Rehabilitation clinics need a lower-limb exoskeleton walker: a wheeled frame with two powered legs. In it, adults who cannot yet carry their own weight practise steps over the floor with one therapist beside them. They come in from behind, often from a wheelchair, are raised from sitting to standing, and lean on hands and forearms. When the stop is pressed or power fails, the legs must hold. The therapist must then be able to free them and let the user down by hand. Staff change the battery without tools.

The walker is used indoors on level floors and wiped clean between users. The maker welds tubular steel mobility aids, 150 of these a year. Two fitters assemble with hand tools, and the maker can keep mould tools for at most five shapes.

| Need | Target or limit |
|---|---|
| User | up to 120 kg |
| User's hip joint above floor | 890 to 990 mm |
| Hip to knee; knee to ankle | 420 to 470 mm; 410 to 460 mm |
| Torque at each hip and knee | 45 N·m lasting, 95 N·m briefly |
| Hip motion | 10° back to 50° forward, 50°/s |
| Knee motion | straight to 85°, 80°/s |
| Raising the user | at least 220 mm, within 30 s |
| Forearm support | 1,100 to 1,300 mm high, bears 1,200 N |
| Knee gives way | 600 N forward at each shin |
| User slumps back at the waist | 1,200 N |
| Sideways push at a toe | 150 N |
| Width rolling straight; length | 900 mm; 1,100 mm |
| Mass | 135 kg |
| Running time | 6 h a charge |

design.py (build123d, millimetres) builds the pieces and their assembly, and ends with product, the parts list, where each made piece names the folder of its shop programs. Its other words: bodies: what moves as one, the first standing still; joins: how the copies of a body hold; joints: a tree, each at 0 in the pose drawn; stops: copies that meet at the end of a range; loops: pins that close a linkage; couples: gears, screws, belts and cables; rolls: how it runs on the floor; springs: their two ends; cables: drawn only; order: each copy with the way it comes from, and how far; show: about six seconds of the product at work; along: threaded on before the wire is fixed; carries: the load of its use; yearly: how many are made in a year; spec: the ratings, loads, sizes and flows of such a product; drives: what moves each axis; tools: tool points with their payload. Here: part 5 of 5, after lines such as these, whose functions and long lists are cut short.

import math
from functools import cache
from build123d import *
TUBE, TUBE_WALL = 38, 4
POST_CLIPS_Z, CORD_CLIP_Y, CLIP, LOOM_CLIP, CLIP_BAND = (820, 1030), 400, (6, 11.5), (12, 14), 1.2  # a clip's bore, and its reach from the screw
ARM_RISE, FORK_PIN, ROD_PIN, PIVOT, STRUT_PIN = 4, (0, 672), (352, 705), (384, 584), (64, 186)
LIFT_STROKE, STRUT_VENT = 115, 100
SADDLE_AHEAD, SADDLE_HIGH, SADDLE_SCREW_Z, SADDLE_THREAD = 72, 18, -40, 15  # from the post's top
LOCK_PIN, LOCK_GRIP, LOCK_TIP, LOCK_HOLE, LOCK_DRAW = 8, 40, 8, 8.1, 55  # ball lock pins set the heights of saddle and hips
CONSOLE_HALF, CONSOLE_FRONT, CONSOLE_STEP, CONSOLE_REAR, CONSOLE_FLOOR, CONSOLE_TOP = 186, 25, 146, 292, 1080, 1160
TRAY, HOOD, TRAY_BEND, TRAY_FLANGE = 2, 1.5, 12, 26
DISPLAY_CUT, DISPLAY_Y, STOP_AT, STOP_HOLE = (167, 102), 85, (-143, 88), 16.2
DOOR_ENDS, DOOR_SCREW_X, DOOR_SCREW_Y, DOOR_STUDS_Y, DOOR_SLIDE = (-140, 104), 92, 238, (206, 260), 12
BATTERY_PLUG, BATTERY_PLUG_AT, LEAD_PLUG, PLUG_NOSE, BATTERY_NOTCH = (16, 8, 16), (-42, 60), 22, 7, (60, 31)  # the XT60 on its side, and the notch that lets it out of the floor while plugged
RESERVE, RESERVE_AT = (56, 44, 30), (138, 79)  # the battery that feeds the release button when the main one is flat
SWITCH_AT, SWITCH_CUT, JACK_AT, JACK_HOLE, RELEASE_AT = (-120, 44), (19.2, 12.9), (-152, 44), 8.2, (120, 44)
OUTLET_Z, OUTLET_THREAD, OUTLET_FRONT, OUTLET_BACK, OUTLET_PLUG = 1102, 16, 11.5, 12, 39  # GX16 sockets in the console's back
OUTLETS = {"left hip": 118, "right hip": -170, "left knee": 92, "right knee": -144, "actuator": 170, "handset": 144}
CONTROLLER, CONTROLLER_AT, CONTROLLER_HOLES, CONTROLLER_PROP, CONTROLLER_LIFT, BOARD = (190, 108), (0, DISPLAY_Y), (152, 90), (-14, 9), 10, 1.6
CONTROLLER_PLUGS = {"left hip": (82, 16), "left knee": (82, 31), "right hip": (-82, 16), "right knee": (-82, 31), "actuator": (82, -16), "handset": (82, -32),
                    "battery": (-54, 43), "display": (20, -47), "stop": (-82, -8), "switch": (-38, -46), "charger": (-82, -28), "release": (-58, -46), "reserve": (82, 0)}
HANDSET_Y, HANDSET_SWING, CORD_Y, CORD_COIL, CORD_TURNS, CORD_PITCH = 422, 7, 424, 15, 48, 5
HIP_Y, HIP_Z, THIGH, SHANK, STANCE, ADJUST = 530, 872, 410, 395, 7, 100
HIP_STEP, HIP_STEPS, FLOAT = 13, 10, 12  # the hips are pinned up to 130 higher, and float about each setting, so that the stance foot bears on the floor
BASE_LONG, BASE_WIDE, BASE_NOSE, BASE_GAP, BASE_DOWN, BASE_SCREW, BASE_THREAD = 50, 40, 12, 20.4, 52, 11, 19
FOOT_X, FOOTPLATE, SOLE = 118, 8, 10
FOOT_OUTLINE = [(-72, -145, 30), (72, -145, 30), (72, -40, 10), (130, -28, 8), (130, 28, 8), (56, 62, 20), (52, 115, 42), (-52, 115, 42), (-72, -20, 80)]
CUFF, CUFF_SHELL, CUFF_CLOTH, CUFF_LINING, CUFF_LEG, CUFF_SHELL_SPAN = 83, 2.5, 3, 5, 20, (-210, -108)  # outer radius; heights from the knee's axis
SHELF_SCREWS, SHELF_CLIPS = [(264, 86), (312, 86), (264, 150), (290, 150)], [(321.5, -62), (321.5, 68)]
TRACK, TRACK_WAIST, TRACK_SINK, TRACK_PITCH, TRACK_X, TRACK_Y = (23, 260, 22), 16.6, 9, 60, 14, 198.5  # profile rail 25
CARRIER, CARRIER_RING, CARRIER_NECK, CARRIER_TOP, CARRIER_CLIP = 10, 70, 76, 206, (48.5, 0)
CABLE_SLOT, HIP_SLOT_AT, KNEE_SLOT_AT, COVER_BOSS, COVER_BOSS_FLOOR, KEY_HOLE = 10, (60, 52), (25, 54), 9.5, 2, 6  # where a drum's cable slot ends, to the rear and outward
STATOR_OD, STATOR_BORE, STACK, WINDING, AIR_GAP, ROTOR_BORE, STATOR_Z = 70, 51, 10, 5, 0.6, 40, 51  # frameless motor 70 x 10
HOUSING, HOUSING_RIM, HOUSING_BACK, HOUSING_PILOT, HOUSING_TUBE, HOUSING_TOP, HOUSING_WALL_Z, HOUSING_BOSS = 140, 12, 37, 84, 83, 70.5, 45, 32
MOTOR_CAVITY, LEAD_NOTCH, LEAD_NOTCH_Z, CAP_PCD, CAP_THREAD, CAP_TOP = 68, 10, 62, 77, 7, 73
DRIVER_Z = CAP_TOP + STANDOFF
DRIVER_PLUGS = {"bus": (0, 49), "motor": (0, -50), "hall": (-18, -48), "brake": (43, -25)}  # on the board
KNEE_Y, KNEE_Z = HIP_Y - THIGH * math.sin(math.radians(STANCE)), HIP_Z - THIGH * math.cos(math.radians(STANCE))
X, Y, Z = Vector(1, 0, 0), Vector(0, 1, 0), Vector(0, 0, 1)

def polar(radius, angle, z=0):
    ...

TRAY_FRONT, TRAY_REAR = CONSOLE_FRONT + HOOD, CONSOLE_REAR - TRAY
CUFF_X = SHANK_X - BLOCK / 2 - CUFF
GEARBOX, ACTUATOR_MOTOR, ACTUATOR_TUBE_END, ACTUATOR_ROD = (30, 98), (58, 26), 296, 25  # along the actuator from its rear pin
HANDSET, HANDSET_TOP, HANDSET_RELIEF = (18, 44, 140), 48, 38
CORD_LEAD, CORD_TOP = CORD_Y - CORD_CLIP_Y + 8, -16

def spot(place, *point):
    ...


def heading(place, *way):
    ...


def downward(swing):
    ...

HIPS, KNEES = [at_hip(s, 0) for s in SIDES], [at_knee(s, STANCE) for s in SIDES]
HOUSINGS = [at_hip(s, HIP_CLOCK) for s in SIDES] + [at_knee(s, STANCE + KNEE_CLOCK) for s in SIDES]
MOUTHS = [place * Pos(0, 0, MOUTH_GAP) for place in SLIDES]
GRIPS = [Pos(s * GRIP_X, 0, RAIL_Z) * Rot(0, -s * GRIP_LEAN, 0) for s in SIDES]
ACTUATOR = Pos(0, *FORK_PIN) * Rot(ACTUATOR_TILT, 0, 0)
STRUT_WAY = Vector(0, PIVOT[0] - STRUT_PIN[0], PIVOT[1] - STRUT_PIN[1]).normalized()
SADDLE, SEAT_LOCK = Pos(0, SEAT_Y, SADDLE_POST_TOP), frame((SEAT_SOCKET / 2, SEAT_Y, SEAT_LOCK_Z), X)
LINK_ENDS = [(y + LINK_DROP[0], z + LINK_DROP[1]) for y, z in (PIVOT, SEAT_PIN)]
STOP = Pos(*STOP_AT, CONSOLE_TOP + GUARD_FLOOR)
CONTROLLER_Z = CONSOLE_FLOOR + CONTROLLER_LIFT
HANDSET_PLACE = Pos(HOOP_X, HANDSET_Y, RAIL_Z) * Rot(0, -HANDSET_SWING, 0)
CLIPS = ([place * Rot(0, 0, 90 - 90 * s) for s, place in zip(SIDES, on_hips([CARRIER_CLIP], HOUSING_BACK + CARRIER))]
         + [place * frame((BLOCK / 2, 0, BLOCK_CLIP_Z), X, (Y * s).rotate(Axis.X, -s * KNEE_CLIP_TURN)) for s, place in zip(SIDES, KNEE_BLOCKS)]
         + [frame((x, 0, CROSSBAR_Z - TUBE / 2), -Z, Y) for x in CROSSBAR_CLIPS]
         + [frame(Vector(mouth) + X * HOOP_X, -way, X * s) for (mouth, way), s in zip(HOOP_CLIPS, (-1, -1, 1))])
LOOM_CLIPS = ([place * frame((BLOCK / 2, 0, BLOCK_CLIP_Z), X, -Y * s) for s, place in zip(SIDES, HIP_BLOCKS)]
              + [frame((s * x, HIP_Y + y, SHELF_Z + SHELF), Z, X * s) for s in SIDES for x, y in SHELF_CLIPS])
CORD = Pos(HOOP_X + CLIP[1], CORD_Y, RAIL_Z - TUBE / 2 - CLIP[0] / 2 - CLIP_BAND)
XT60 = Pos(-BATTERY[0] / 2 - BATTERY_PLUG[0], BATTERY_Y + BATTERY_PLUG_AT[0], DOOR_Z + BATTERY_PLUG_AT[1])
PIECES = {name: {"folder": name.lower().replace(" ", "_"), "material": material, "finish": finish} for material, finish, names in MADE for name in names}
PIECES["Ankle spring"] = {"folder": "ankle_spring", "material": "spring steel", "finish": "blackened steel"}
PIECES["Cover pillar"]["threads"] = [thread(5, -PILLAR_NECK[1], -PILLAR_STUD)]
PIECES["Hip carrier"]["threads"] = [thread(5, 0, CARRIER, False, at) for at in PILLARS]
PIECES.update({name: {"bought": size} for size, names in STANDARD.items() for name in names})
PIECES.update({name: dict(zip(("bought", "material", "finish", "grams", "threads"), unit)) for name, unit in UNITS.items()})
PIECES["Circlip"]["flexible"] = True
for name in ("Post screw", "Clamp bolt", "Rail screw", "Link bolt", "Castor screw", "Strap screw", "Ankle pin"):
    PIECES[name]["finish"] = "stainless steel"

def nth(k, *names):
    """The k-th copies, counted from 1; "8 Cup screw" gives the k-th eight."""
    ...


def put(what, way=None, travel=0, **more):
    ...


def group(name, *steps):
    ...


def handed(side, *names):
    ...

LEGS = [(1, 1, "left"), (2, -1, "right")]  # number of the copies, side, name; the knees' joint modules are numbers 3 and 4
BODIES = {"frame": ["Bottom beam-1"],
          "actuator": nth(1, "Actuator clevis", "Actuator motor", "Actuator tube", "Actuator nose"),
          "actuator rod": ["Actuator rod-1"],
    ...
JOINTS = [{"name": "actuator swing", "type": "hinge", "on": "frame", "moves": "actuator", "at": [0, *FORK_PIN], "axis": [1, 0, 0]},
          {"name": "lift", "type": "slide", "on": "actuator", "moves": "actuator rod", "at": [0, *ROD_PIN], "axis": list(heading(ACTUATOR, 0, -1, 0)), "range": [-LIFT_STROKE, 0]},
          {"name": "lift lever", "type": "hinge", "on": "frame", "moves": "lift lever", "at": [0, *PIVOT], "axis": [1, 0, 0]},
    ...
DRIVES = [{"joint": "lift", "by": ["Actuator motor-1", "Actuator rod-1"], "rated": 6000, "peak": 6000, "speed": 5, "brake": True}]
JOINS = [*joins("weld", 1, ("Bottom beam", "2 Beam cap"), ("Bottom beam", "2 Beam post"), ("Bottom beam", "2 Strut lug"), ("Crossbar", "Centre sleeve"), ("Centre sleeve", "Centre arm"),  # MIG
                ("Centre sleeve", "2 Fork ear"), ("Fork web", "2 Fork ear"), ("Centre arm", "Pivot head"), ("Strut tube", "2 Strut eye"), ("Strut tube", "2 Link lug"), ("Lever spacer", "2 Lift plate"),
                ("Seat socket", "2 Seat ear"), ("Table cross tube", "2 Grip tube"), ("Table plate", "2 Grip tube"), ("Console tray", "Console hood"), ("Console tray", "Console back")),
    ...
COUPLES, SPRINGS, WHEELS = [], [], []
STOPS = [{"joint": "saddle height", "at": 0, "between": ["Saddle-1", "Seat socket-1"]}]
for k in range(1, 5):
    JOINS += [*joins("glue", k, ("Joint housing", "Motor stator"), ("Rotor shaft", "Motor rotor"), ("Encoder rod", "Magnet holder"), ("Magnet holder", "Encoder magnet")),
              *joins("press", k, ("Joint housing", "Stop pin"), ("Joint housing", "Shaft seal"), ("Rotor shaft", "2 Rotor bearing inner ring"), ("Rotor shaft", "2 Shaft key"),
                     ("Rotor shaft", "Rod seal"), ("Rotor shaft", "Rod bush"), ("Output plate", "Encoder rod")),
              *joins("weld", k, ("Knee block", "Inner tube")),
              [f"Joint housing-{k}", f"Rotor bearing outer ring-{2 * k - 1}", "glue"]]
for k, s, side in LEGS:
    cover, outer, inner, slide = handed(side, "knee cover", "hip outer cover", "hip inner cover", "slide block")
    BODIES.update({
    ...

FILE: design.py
def module_steps(k, out):
    """One joint module, built on the bench; out is the way its motor points."""
    return [
        group(f"rotor {k}", put(nth(k, "Rotor shaft")), put(nth(k, "Motor rotor"), -out, 40),
              put([f"Rotor bearing inner ring-{2 * k - 1}", f"Rotor bearing outer ring-{2 * k - 1}"], -out, 30), put([f"Rotor bearing inner ring-{2 * k}", f"Rotor bearing outer ring-{2 * k}"], out, 20),
              put(nth(k, "2 Shaft key"), heading(HOUSINGS[k - 1], 0, 1, 0), 30), put(nth(k, "Rod seal"), -out, 10), put(nth(k, "Rod bush"), out, 10)),
        group(f"magnet {k}", put(nth(k, "Magnet holder")), put(nth(k, "Encoder magnet"), out, 15)),
        group(f"output {k}", put(nth(k, "Output plate")), put(nth(k, "Flexspline"), out, 20), put(nth(k, "Cup washer"), out, 30), put(nth(k, "8 Cup screw"), out, 45), put(nth(k, "Encoder rod"), out, 40)),
        group(f"joint {k}", put(nth(k, "Joint housing")), put(nth(k, "Stop pin") + nth(k + 4, "Stop pin") * (k < 3), -out, 40), put(nth(k, "Shaft seal"), -out, 40),
              put(nth(k, "Motor stator", "2 Motor winding", "Hall sensor board"), out, 30), put([f"@rotor {k}"], out, 50), put(nth(k, "Wave washer"), out, 15),
              put(nth(k, "End cap"), out, 20), put(nth(k, "6 Driver standoff"), out, 20), put(nth(k, "Brake body", "Brake disc"), out, 20), put(nth(k, "3 Brake screw"), out, 25),
              put(nth(k, "Wave generator"), -out, 40), put(nth(k, "Circlip"), -out, 30), put(nth(k, "Circular spline"), -out, 35), put(nth(k, "12 Spline screw"), -out, 40),
              put(nth(k, "Grease seal"), -out, 25), put(nth(k, "Output bearing outer ring", "Output bearing inner ring"), -out, 25), put(nth(k, "8 Bearing screw"), -out, 35),
              put([f"@output {k}"], -out, 85), put(nth(k, "8 Output screw"), -out, 30), put([f"@magnet {k}"], out, 15))]


def mounting_steps(k, out):
    """The module goes through its carrier; the board follows."""
    return [put([f"@joint {k}"], -out, 60), put(nth(k, "4 Joint screw"), out, 65), put(nth(k, "Driver board"), out, 15), put(nth(k, "3 Driver screw"), out, 15)]


def clip_steps(n, aslant=Vector()):
    """The n-th cable clip, counted on through the loom clips, with its screw."""
    way, clip = heading((CLIPS + LOOM_CLIPS)[n - 1], 0, 0, 1), f"Cable clip-{n}" if n <= len(CLIPS) else f"Loom clip-{n - len(CLIPS)}"
    return [put([clip], way + aslant, 15), put(nth(n, "Clip screw"), way, 20)]


def key_steps(n):
    """The slack collar is slid back from the tube's window while the key goes in."""
    rear, back = heading(MOUTHS[n - 1], 0, 1, 0), heading(MOUTHS[n - 1], 0, 0, 1) * 30
    return [put(nth(n, "Link key"), rear, 20, aside={name: list(back) for name in nth(n, "Clamp collar", "Collar screw", "Collar nut")}), put(nth(n, "Guide screw"), -rear, 15)]


def weldment_steps(k, s):
    out = X * s
    return [
        group(f"side {k}", put(nth(k, "Side hoop")), put(nth(k, "Side rail"), -Z, 620), put(nth(k, "Hoop spigot", "Castor insert"), -Z, 45), put(nth(k, "2 Rail sleeve"), out, 45),
              put(nth(k, "Hip shelf"), -out, 40)),
        group(f"hanger {k}", put(nth(k, "Hip hanger")), put(nth(k, "Hip flange"), out, 20), put(nth(k, "2 Slide stop"), out, 25), put(nth(k, "Hip rail", "Hip carriage"), out, 30),
              put(nth(k, "5 Hip rail screw")[2:], out, 40), put(nth(k, "5 Hip rail screw")[:2], out, 40, aside={f"Hip carriage-{k}": [0, 0, 2 * TRACK_PITCH]})),
        *[group(f"collar {n}", put(nth(n, "Clamp collar")), put(nth(n, "Collar screw"), out, 45), put(nth(n, "Collar nut"), -out, 20)) for n in (k, k + 2)],
        group(f"thigh {k}", put(nth(k, "Hip block")), put(nth(k, "Thigh tube"), downward(STANCE), 30), put([f"@collar {k}"], downward(STANCE), 30), *clip_steps(len(CLIPS) + k)),
        group(f"lower thigh {k}", put(nth(k, "Knee block")), put(nth(k, "Inner tube"), -downward(STANCE), 15), *clip_steps(k + 2)),
        group(f"cuff {k}", put(nth(k, "Shin cuff")), put(nth(k, "Cuff lining"), Z, 260), put(nth(k, "Cuff flap"), Y, 40), put(nth(k, "Cuff buckle"), Y, 40)),
        *[group(f"{name} strap {k}", put(nth(k, f"{name} strap")), put(nth(k, f"{name} ladder") + nth(n, "Strap buckle", "2 Buckle pin"), Z, 110),
                put(nth(n, "Buckle washer"), -Z, 10), put(nth(n, "Buckle screw"), -Z, 15))
          for name, n in (("Toe", 2 * k - 1), ("Instep", 2 * k))],
        group(f"shank {k}", put(nth(k + 2, "Knee block")), put(nth(k + 2, "Inner tube"), -Z, 15), put(nth(k, "Cuff shell"), -out, 20), put(nth(k, "Cuff rib"), -Y, 70)),
        group(f"foot {k}", put(nth(k, "Footplate")), put(nth(k, "Heel cup"), Z, 20), put(nth(k, "Ankle base"), Z, 20), put(nth(k, "2 Foot screw"), -Z, 30), put(nth(k, "Sole"), -Z, 15),
              put([f"@Toe strap {k}"], Z, 20), put([f"@Instep strap {k}"], Z, 20), put(nth(k, "4 Strap washer"), Z, 20), put(nth(k, "4 Strap screw"), Z, 20), put(nth(k, "2 Ankle spring"), Z, 55)),
        group(f"lower shank {k}", put(nth(k, "Ankle block")), put(nth(k, "Shank tube"), Z, 20), put(nth(k, "Ankle bush"), out, 35), put([f"@collar {k + 2}"], Z, 30),
              put([f"@foot {k}"], -Z, 40), put(nth(k, "Ankle pin"), out, 60), put(nth(k, "Ankle nut"), -out, 20))]


def leg_steps(k, s, side):
    """Each cable is plugged into its driver before the cover goes on, and into the console once the leg hangs."""
    out, down = X * s, downward(STANCE)
    cover, outer, inner, slide = handed(side, "knee cover", "hip outer cover", "hip inner cover", "slide block")
    return [
        *module_steps(k, out), *module_steps(k + 2, out),
        group(f"hip outer cover {k}", put([outer]), put(nth(k, "2 Cover insert"), -out, 50)),
        group(f"knee {k}", put(nth(k, "Knee carrier")), *mounting_steps(k + 2, out), put([f"@lower thigh {k}"], -down, 30),
              put(nth(k + 2, "2 Link pin", "Link bolt"), out, 60), put(nth(k + 2, "Link nut"), -out, 40),
              put([cover], out, 90), put(nth(k + 2, "3 Cover screw"), out, 15), put(nth(k + 2, "Centre disc"), out, 10),
              put([f"@shank {k}"], -Z, 30), put(nth(k + 4, "2 Link pin"), out, 60), put(nth(k + 4, "Link bolt"), -out, 60), put(nth(k + 4, "Link nut"), out, 20),
              put([f"@lower shank {k}"], -Z, 190), *key_steps(k + 2), put([f"@cuff {k}"], Z, 200)),
        group(f"hip {k}", put(nth(k, "Hip carrier")), *clip_steps(k), *mounting_steps(k, out), put(nth(k, "3 Cover pillar"), -out, 20)),
        group(f"leg {k}", put([f"@hanger {k}"]), put([slide], out, 50), put([f"@hip {k}"], out, 100), put(nth(k, "4 Carriage washer"), out, 20), put(nth(k, "4 Carriage screw"), out, 50),
              put([f"@hip outer cover {k}"], out, 95), put(nth(k, "3 Cover screw"), out, 15), put(nth(k, "Centre disc"), out, 10), put(nth(k, "2 Neck screw"), -out, 90),
              put([inner], -out, 60), put(nth(k, "3 Inner cover screw"), -out, 20), put(nth(k, "Hip lock pin"), -out, LOCK_DRAW),
              put([f"@thigh {k}"], down, 30), put(nth(k, "2 Link pin", "Link bolt"), out, 60), put(nth(k, "Link nut"), -out, 20),
              put([f"@knee {k}"], down, 190), *key_steps(k)),
        put([f"@leg {k}"], path=[[-s * 20, 0, 0], [0, 600, 0]]), put(nth(k, "4 Shelf washer"), Z, 20), put(nth(k, "4 Shelf screw"), Z, 40),
        *clip_steps(len(CLIPS) + 2 * k + 1, -out), *clip_steps(len(CLIPS) + 2 * k + 2, -out)]


ORDER = [
    *[step for k, s, _ in LEGS for step in weldment_steps(k, s)],
    group("beam", put(["Bottom beam-1"]), put(nth(1, "2 Beam post"), Z, 110), put(["Beam cap-1"], X, 10), put(["Beam cap-2"], -X, 10), put(nth(1, "2 Castor plate"), -Z, 10), put(nth(1, "2 Strut lug"), Y, 30)),
    group("table", put(["Table cross tube-1"]), *[step for k, s, _ in LEGS for step in (put(nth(k, "Grip tube"), X * s, 30), put(nth(k, "2 Table stub"), X * s, 30))], put(["Table plate-1"], Z, 20)),
    group("cross", put(["Crossbar-1"]), put(["Centre sleeve-1"], X, 400), put(["Centre arm-1"], Y, 30), put(["Pivot head-1"], Y, 20), put(nth(1, "2 Fork ear"), Z, 20), put(["Fork web-1"], -Y, 20),
          *clip_steps(5), *clip_steps(6)),
    group("strut", put(["Strut tube-1"]), put(["Strut eye-1"], -STRUT_WAY, 25), put(["Strut eye-2"], STRUT_WAY, 25), put(nth(1, "2 Link lug"), STRUT_WAY.cross(X), 20)),
    group("lever", put(["Lever spacer-1"]), *[step for k, s, _ in LEGS for step in (put(nth(k, "Lift plate"), X * s, 15), put(nth(k, "Pivot bush"), X * s, 15))]),
    group("level link", put(["Level link-1"]), put(nth(1, "2 Level bush"), X, 20)),
    group("seat", put(["Seat socket-1"]), *[step for k, s, _ in LEGS for step in (put(nth(k, "Seat ear"), -Y, 20), put(nth(k, "Seat bush"), X * s, 15))]),
    group("saddle", put(["Saddle post-1"]), put(["Saddle-1"], Z, 60), put(["Saddle screw-1"], X, 25)),
    group("back straps", put(["Belt buckle-1"]), put(["Belt buckle-2"], -X, 30), put(nth(1, "2 Back strap"), in_place="threaded")),
    group("console", put(["Console tray-1"]), put(nth(1, "2 Door nut", "4 Door stud"), Z, 80), put(nth(1, "5 Controller standoff"), -Z, 20), put(["Console hood-1"], Z, 90), put(["Console back-1"], Y, 15),
          put(nth(1, "4 Joint socket", "Actuator socket", "Handset socket"), path=[[0, -15, 0], [0, 0, 70]]), put(nth(1, "6 Panel nut"), Y, 15),
          put(["Release button-1"], -Z, 40), put(["Panel nut-7"], path=[[0, 0, 35], [0, 170, 0], [0, 0, 60]]),
          put(nth(1, "Main switch", "Charge socket"), -Z, 25), put(["Socket nut-1"], path=[[0, 0, 20], [0, 170, 0], [0, 0, 60]]),
          put(["Stop guard-1"], Z, 25), put(nth(1, "Emergency stop button", "Emergency stop head"), Z, 45),
          *[put([f"Emergency stop {name}-1"], path=[[0, 0, -18], [0, 110, 0], [0, 0, 60]]) for name in ("nut", "contacts")],
          put(["Controller board-1"], path=[[0, 0, 3], [0, 125, 0], [0, 0, 70]]), put(nth(1, "5 Controller screw"), Z, 80),
          put(["Reserve battery-1"], path=[[0, 0, 3], [0, 125, 0], [0, 0, 70]]), put(["Touch display-1"], Z, 25)),
    group("pad", put(["Pad board-1"]), put(["Pad foam-1"], Z, 20), put(["Pad cover-1"], Z, 60)),
    group("upper frame", put(["@table"]), *[step for k, s, _ in LEGS for step in (put([f"@side {k}"], X * s, 40), put(nth(k, "2 Rail screw"), X * s, 70))]),
    put(["@beam"]),
    *[put(nth(k, "Front castor mount", "Front castor body", "Red pedal", "Green pedal", "Front castor wheels", "2 Front castor tyre"), -Z, 30) for k in (1, 2)],
    *[put([f"Castor screw-{n + 1}"], path=[[0, 0, -12], [0, 120 if n % 2 else -120, 0]]) for n in range(8)],
    put(["@upper frame"], Z, 70), *[put(nth(k, "2 Post screw"), -X * s, 35) for k, s, _ in LEGS],
    *[put(nth(k, "Rear castor mount", "Rear castor body", "Rear pedal", "Rear castor wheels", "2 Rear castor tyre"), -Z, 35) for k in (1, 2)],
    *clip_steps(7), *clip_steps(8),
    put(["@cross"], -Y, 450), put(nth(1, "2 Clamp half"), -Y, 30), *[put([f"Clamp half-{k + 2}"], path=[[0, 30, 0], [s * 150, 0, 0]]) for k, s, _ in LEGS],
    put(nth(1, "4 Clamp bolt"), -Y, 70), *[put(nth(k, "2 Clamp nut"), path=[[0, 20, 0], [s * 120, 0, 0]]) for k, s, _ in LEGS],
    put(["@strut"], Y, 80), put(["@lever"], Y, 110), put(nth(1, "Pivot pin", "Strut pin"), X, 85), put(nth(1, "2 Pivot nut"), -X, 25),
    put(["@level link"], Y, 60), put(["@seat"], Y, 70), put(nth(1, "Seat pin", "2 Level pin"), X, 70), put(["Pivot nut-3", *nth(2, "2 Pin nut")], -X, 25),
    put(nth(1, "Actuator clevis", "Actuator motor", "Actuator tube", "Actuator nose", "Actuator rod"), Z, 60), put(nth(1, "Fork pin", "Rod pin"), X, 75), put(nth(1, "2 Pin nut"), -X, 25),
    put(["@saddle"], Z, 170), put(["Saddle lock pin-1"], X, LOCK_DRAW),
    put(nth(2, "2 Tube plug"), Y, 500), put(["Battery pad-1"], -Z, 40), put(["@console"], -Z, 40), put(nth(1, "4 Console screw"), -Z, 20),
    *[step for leg in LEGS for step in leg_steps(*leg)],
    put(["@pad"], Z, 30), put(nth(1, "4 Pad screw"), -Z, 25),
    *[put(nth(k, name), heading(GRIPS[k - 1], 0, 0, 1), travel) for k in (1, 2) for name, travel in (("Grip sleeve", 130), ("Tube plug", 25))],
    put(nth(1, "4 Joint plug", "Actuator plug", "Handset plug"), Y, 20),
    put(["Waist belt-1"], path=[[0, 0, -60], [0, 500, 0]]), put(["@back straps"], Y, 200), *[step for k, s, _ in LEGS for step in (put(nth(k, "Belt clamp"), -X * s, 20), put(nth(k, "2 Belt screw"), -X * s, 35))],
    group("cord", put(["Coiled cord-1"]), put([f"Cable clip-{len(CLIPS)}"], -Y, 20)), put(["@cord"], -Z, 15), clip_steps(len(CLIPS))[1], put(nth(1, "Handset", "2 Handset key"), (1, 0, 2), 60),
    group("battery", put(["Battery-1"]), put(["Battery plug-1"], -X, 20)), put(["@battery"], -Z, 90),
    put(["Battery door-1"], path=[[0, -DOOR_SLIDE, 0], [0, 0, -25]]), put(nth(1, "2 Door thumb screw"), -Z, 20),
]


def ankle_place(hip, knee):
    """How far the ankle lies below the hip's axis, and ahead of it."""
    return polar(THIGH, hip) + polar(SHANK, hip - knee)


def hip_float(hip, knee, ankle):
    """The floor carries the hip while the sole touches it; a lifted leg hangs on the lock pin."""
    pitch, ends = hip - knee + ankle, [f(y for _, y, _ in FOOT_OUTLINE) for f in (min, max)]
    sole = max(Vector(BASE_DOWN + FOOTPLATE + SOLE, -y).rotate(Axis.Z, pitch).X for y in ends)
    return max(-FLOAT, ankle_place(hip, knee).X + sole - HIP_Z + 0.4)


def walk(*steps):
    """Each step is the swinging side, its angles of hip, knee and ankle, and the other leg's last angles of hip and knee. That foot stays flat on the floor, and pushes the frame on."""
    moves, rolled, legs = [], 0, {"left": (STANCE, STANCE, 0), "right": (STANCE, STANCE, 0)}
    for side, swing, (last_hip, last_knee) in steps:
        other = "left" if side == "right" else "right"
        first_hip, first_knee, _ = legs[other]
        for n, (hip, knee, ankle) in enumerate(swing, 1):
            stance = [a + (b - a) * n / len(swing) for a, b in ((first_hip, last_hip), (first_knee, last_knee))]
            rolled += ankle_place(*legs[other][:2]).Y - ankle_place(*stance).Y
            legs = {side: (hip, knee, ankle), other: (*stance, stance[1] - stance[0])}
            angles = {f"{name} {axis}": round(value, 2) for name, (h, k, a) in legs.items()
                      for axis, value in (("hip", h - STANCE), ("knee", k - STANCE), ("ankle", a), ("hip height", hip_float(h, k, a)))}
            moves.append({"move": {**angles, "roll": round(rolled, 1)}, "seconds": 0.14, "steady": True})
    return moves


TOE_OFF, HEEL_STRIKE = (-9.5, 3), (12.5, 3, -9.5)
LIFT_OFF, REACH = [(-9, 25, 8), (-5, 45, 0), (5, 60, 0), (15, 60, 0)], [(30, 55, 0), (27, 35, 0), (20, 17, 0), HEEL_STRIKE]
SET_OFF, CLOSE_UP = [(14, 22, 8), (22, 38, 12)], [(22, 48, 4), (20, 34, 10), (14, 21, 7), (STANCE, STANCE, 0)]
SHOW = [{"move": {"lift": -LIFT_STROKE}, "seconds": 0.8}, {"move": {"lift": 0}, "seconds": 0.8},
        *walk(("left", SET_OFF + REACH, TOE_OFF), ("right", LIFT_OFF + REACH, TOE_OFF), ("left", LIFT_OFF + REACH, TOE_OFF), ("right", LIFT_OFF + CLOSE_UP, (STANCE, STANCE)))]


def route(d, finish, *runs):
    """A cable through corners, rounded to a little over three diameters; each run is a body and the corners on it."""
    corners = [(body, Vector(*point[:3]), point[3] if len(point) > 3 else 3.2 * d) for body, points in runs for point in map(tuple, points)]
    ways = [(b[1] - a[1]).normalized() for a, b in zip(corners, corners[1:])]
    through = [[corners[0][0], list(corners[0][1]), list(ways[0])]]
    for (body, here, radius), before, after in zip(corners[1:], ways, ways[1:]):
        run = radius * math.tan(math.radians(before.get_angle(after)) / 2)
        for point, way in ((here - before * run, before), (here + after * run, after)):
            if (point - Vector(*through[-1][1])).length > 0.5:
                through.append([body, list(point), list(way)])
    return {"d": d, "finish": finish, "through": [*through, [corners[-1][0], list(corners[-1][1]), list(ways[-1])]]}


def within(place, *points):
    return [spot(place, *point) for point in points]


def plug(name, *heights):
    """Points straight above a socket of the controller."""
    return [(CONTROLLER_AT[0] + CONTROLLER_PLUGS[name][0], CONTROLLER_AT[1] + CONTROLLER_PLUGS[name][1], z) for z in heights]


def to_outlet(name, lane):
    """From a socket of the controller, past the battery, to the console's back."""
    start, x, z = plug(name, PLUG_Z, LOOM_Z), OUTLETS[name], OUTLET_Z + 8 * (name == "actuator")  # that one crosses over the handset's
    return [*start, (lane, start[0][1], LOOM_Z), (lane, CONSOLE_STEP + 10, LOOM_Z), (lane, 195, z), (lane, 215, z), (x, 255, OUTLET_Z), (x, TRAY_REAR - OUTLET_BACK, OUTLET_Z)]


def from_outlet(name, x):
    """From its plug, under the table, out to the side; the plugs nearer the middle take the lanes further back."""
    y = PLUG_END + 20 + 7 * sum(0 < OUTLETS[name] / other < 1 for other in OUTLETS.values())
    return [(OUTLETS[name], PLUG_END, OUTLET_Z), (OUTLETS[name], y, OUTLET_Z), (x, y, OUTLET_Z)]


def in_clip(place, size, along):
    """A point on the line through a clip."""
    return spot(place, size[1], along, size[0] / 2 + CLIP_BAND)


def leg_loop(side, shift):
    """Over the shelf through both clips, then in a loop behind the hip that has slack for its whole rise and swing."""
    x, y, z = in_clip(LOOM_CLIPS[3], LOOM_CLIP, 0) + X * shift
    return [(side * x, 395, OUTLET_Z), (side * x, 435, z), (side * x, y + 58, z, 30), (side * (x - 10), 795, 900, 140)]


def driver_plug(name, *heights):
    return [(-DRIVER_PLUGS[name][0], DRIVER_PLUGS[name][1], z) for z in heights]


PLUG_Z, LOOM_Z, SOCKET_Z, RUN_Z = CONTROLLER_Z + BOARD + 10, 1130, DRIVER_Z - 10, 55
PLUG_END, LOOM_X = TRAY_REAR + OUTLET_PLUG + 1, SHELF_CLIPS[0][0] + LOOM_CLIP[1]
BUS, JACKET = 6, "black rubber"
# Supply rails
#   battery, 21.6 V (18 to 25.2): battery lead to the 30 A blade fuse on the controller; the charge socket feeds it through a 5 A fuse and a diode
#   drive rail, 21.6 V, 20 A rated and 35 A for a second: from that fuse through two DC relays in series, the second bridged by a 22 ohm precharge resistor.
#       Each of the stop button's two contacts lies in one relay's coil, so either cuts all five drives, and the spring brakes close; the controller
#       measures behind each relay, and won't start on a welded one. Each joint's cable has a 10 A fuse. Each board makes 12 V for its gates from this rail
#   logic rail, 21.6 V, 1 A: through a 2 A fuse and the main switch; 5 V 2 A and 3.3 V on the controller, 3.3 V on each driver
#   reserve battery, 21.6 V, 0.8 Ah: charged by the controller, which loads it through a resistor at each start and takes no step on a weak one
#   release rail, 21.6 V, 1.4 A: from the battery, the charger or the reserve battery, each through a diode, ahead of the main fuse, through a 3 A fuse and the release button. While that is held the
#       four brakes open with the motors dead, and no processor takes part. The saddle is let down by the ring on the actuator's rod
# Loads
#   hip and knee motors: three half bridges on each joint's driver board, 16 A peak in the windings, by three phase wires; Hall sensors by a flat lead; brake
#       by a twin lead from a 12 V converter of its own; the output encoder is a chip on that board. One bus cable a joint (2 x 2 x 0.75 mm2 drive rail,
#       logic rail, release rail, CAN)
#   lift actuator: H bridge on the controller, 4 A, with its Hall encoder in the same cable; its limit switches are inside it
#   handset keys and stop button: inputs of the controller; display: 5 V and a serial port. There is no fan
CABLES = [
    *[route(3.5, colour, ("frame", [*within(XT60, (-LEAD_PLUG, 0, d), (-62, 0, d), (-62, 75, d), (-36, 75, d - 14), (-36, -22, d - 18)),  # slack for the battery to come out
                                    (-112, CONSOLE_STEP - 18 - d, LOOM_Z - 6 + d), *[(x + d, y, z) for x, y, z in plug("battery", LOOM_Z + d, PLUG_Z + 5)]]))
      for d, colour in ((-3.6, JACKET), (3.6, "red rubber"))],
    *[route(BUS if name in ("left hip", "right hip", "left knee", "right knee") else 4, JACKET, ("frame", to_outlet(name, lane)))
      for name, lane in (("left knee", 122), ("left hip", 130), ("handset", 146), ("actuator", 138), ("right knee", -164), ("right hip", -172))],
    route(3, JACKET, ("frame", [(*RELEASE_AT, CONSOLE_FLOOR + 33), (*RELEASE_AT, 1139), *plug("release", 1139, PLUG_Z)])),
    route(2.5, JACKET, ("frame", [*[(RESERVE_AT[0] - 22, DISPLAY_Y, z) for z in (CONSOLE_FLOOR + TRAY + RESERVE[2], 1124)], *plug("reserve", 1124, PLUG_Z)])),
    route(3, JACKET, ("frame", plug("display", PLUG_Z - 3, CONSOLE_TOP - 16))),
    route(3, JACKET, ("frame", [spot(STOP, 4.4, -6.6, -34), spot(STOP, 4.4, -6.6, -46), *plug("stop", STOP.position.Z - 46, PLUG_Z)])),
    route(3, JACKET, ("frame", [(*SWITCH_AT, CONSOLE_FLOOR + 17), (*SWITCH_AT, 1113), (-60, 46, 1113), *plug("switch", 1113, PLUG_Z)])),
    route(3, JACKET, ("frame", [(*JACK_AT, CONSOLE_FLOOR + 13), (*JACK_AT, 1113), *plug("charger", 1113, PLUG_Z)])),
    route(3, JACKET, ("actuator", within(ACTUATOR, (-22, 58, 52), (-19, 58, 68), (12, 58, 68), (16, 58, 52)))),
    route(BUS, JACKET, ("actuator", within(ACTUATOR, (0, GEARBOX[1], 44), (0, 126, 48), (36, 126, 30), (38, 108, -10))),
          ("frame", [(38, 48, 600), in_clip(CLIPS[4], CLIP, -40), in_clip(CLIPS[5], CLIP, 20), (280, 48, 592), (330, 48, 660), (330, 30, 745), in_clip(CLIPS[6], CLIP, -35),
                     (*tuple(in_clip(CLIPS[7], CLIP, 0))[:2], 1055), (LOOM_X, 70, OUTLET_Z, 40), *reversed(from_outlet("actuator", LOOM_X))])),
    route(5, "#c9c9c9 rubber", ("frame", [*from_outlet("handset", CORD.position.X), spot(CORD, 0, -CORD_LEAD, 0)])),
    route(3.5, "#c9c9c9 rubber", ("frame", [spot(CORD, 0, 0, CORD_TOP - CORD_TURNS * CORD_PITCH), (374, 428, 838), (384, 452, 815), (392, 452, 880, 200),
                                            *within(HANDSET_PLACE, *[(TUBE / 2 + 1 + HANDSET[0] / 2, 0, HANDSET_TOP - HANDSET[2] - HANDSET_RELIEF - z) for z in (40, 0)])])),
]
for k, s, side in LEGS:
    hip_module, knee_module, clip_z = HOUSINGS[k - 1], HOUSINGS[k + 1], HOUSING_BACK + CARRIER + CLIP[0] / 2 + CLIP_BAND
    hip_clip, knee_clip, slot_x = LOOM_CLIPS[k - 1], CLIPS[k + 1], HIP_SLOT_AT[0]
    CABLES += [
        route(BUS, JACKET, ("frame", [*from_outlet(f"{side} hip", s * (LOOM_X + BUS / 2)), *leg_loop(s, BUS / 2)]),
              (f"{side} hip unit", [(s * 315, 715, 790, 90), *within(HIPS[k - 1], (s * slot_x, -105, clip_z), (s * slot_x, 30, clip_z), (s * 32, 62, RUN_Z)),
                                    *within(hip_module, *driver_plug("bus", RUN_Z, SOCKET_Z))])),
        route(BUS, JACKET, ("frame", [*from_outlet(f"{side} knee", s * (LOOM_X - BUS / 2)), *leg_loop(s, -BUS / 2), (s * 308, 715, 790, 90)]),
              (f"{side} thigh", [(s * 298, 600, 766), *[in_clip(hip_clip, LOOM_CLIP, s * along) for along in (26, -30)]]),  # it slides in this clip as the thigh is set
              (f"{side} lower thigh", [*[in_clip(knee_clip, CLIP, s * along) for along in (45, -42)], spot(KNEES[k - 1], -s * 34, 56, RUN_Z + 3),
                                       *within(knee_module, *driver_plug("bus", RUN_Z + 3, SOCKET_Z))]))]
    for module, body in ((hip_module, f"{side} hip unit"), (knee_module, f"{side} lower thigh")):
        coil_z, hall_z, (_, motor_y) = STATOR_Z + STACK + WINDING / 2, STATOR_Z + STACK + WINDING + 1.5, DRIVER_PLUGS["motor"]
        CABLES += [route(1.8, colour, (body, within(module, (x, 2.2 - STATOR_OD / 2, coil_z), (x, motor_y, coil_z), (x, motor_y, SOCKET_Z))))
                   for x, colour in ((-3, "yellow rubber"), (0, "green rubber"), (3, "blue rubber"))]
        CABLES += [route(1, "grey rubber", (body, within(module, (0, -32, hall_z - 0.8), (0, -45, hall_z), *driver_plug("hall", hall_z, SOCKET_Z + 4)))),
                   route(2, "red rubber", (body, within(module, (-24.3, -14, CAP_TOP + 5), *driver_plug("brake", CAP_TOP + 2, SOCKET_Z + 4))))]

product = {
    "name": "Lower-limb rehabilitation exoskeleton walker",
    "yearly": 150,
    "pieces": PIECES,
    "bodies": BODIES,
    "joins": JOINS,
    "joints": JOINTS,
    "loops": [{"between": ["actuator rod", "lift lever"], "at": [0, *ROD_PIN], "axis": [1, 0, 0]}, {"between": ["level link", "seat"], "at": [0, *LINK_ENDS[1]], "axis": [1, 0, 0]}],
    "couples": COUPLES,
    "stops": STOPS,
    "springs": SPRINGS,
    "drives": DRIVES,
    "tools": [{"on": "Saddle-1", "at": list(spot(SADDLE, 0, -SADDLE_AHEAD, SADDLE_HIGH)), "payload_kg": 120},  # the user; at each cuff, that user's shank and foot
              *[{"on": f"Cuff shell-{k}", "at": [s * CUFF_X, KNEE_Y - CUFF, KNEE_Z + sum(CUFF_SHELL_SPAN) / 2], "payload_kg": 7} for k, s, _ in LEGS]],
    "rolls": {"along": [0, -1, 0], "wheels": WHEELS},
    "cables": CABLES,
    "order": ORDER,
    "show": SHOW,
    "carries": [{"on": ["Saddle-1"], "newtons": 1200}, {"on": ["Pad cover-1"], "newtons": 1200}],
    "spec": {"grams": 120000, "size": [800, None, 1300], "volts": 21.6, "watts": 80, "run_hours": 6,
             "loads": [{"on": "Cuff shell-1", "newtons": 600, "way": [0, -1, 0]},  # a knee that gives way, with the foot on the floor
                       {"on": "Belt clamp-1", "newtons": 600, "way": [0, 1, 0]}]},  # half of a user who slumps into the belt
}
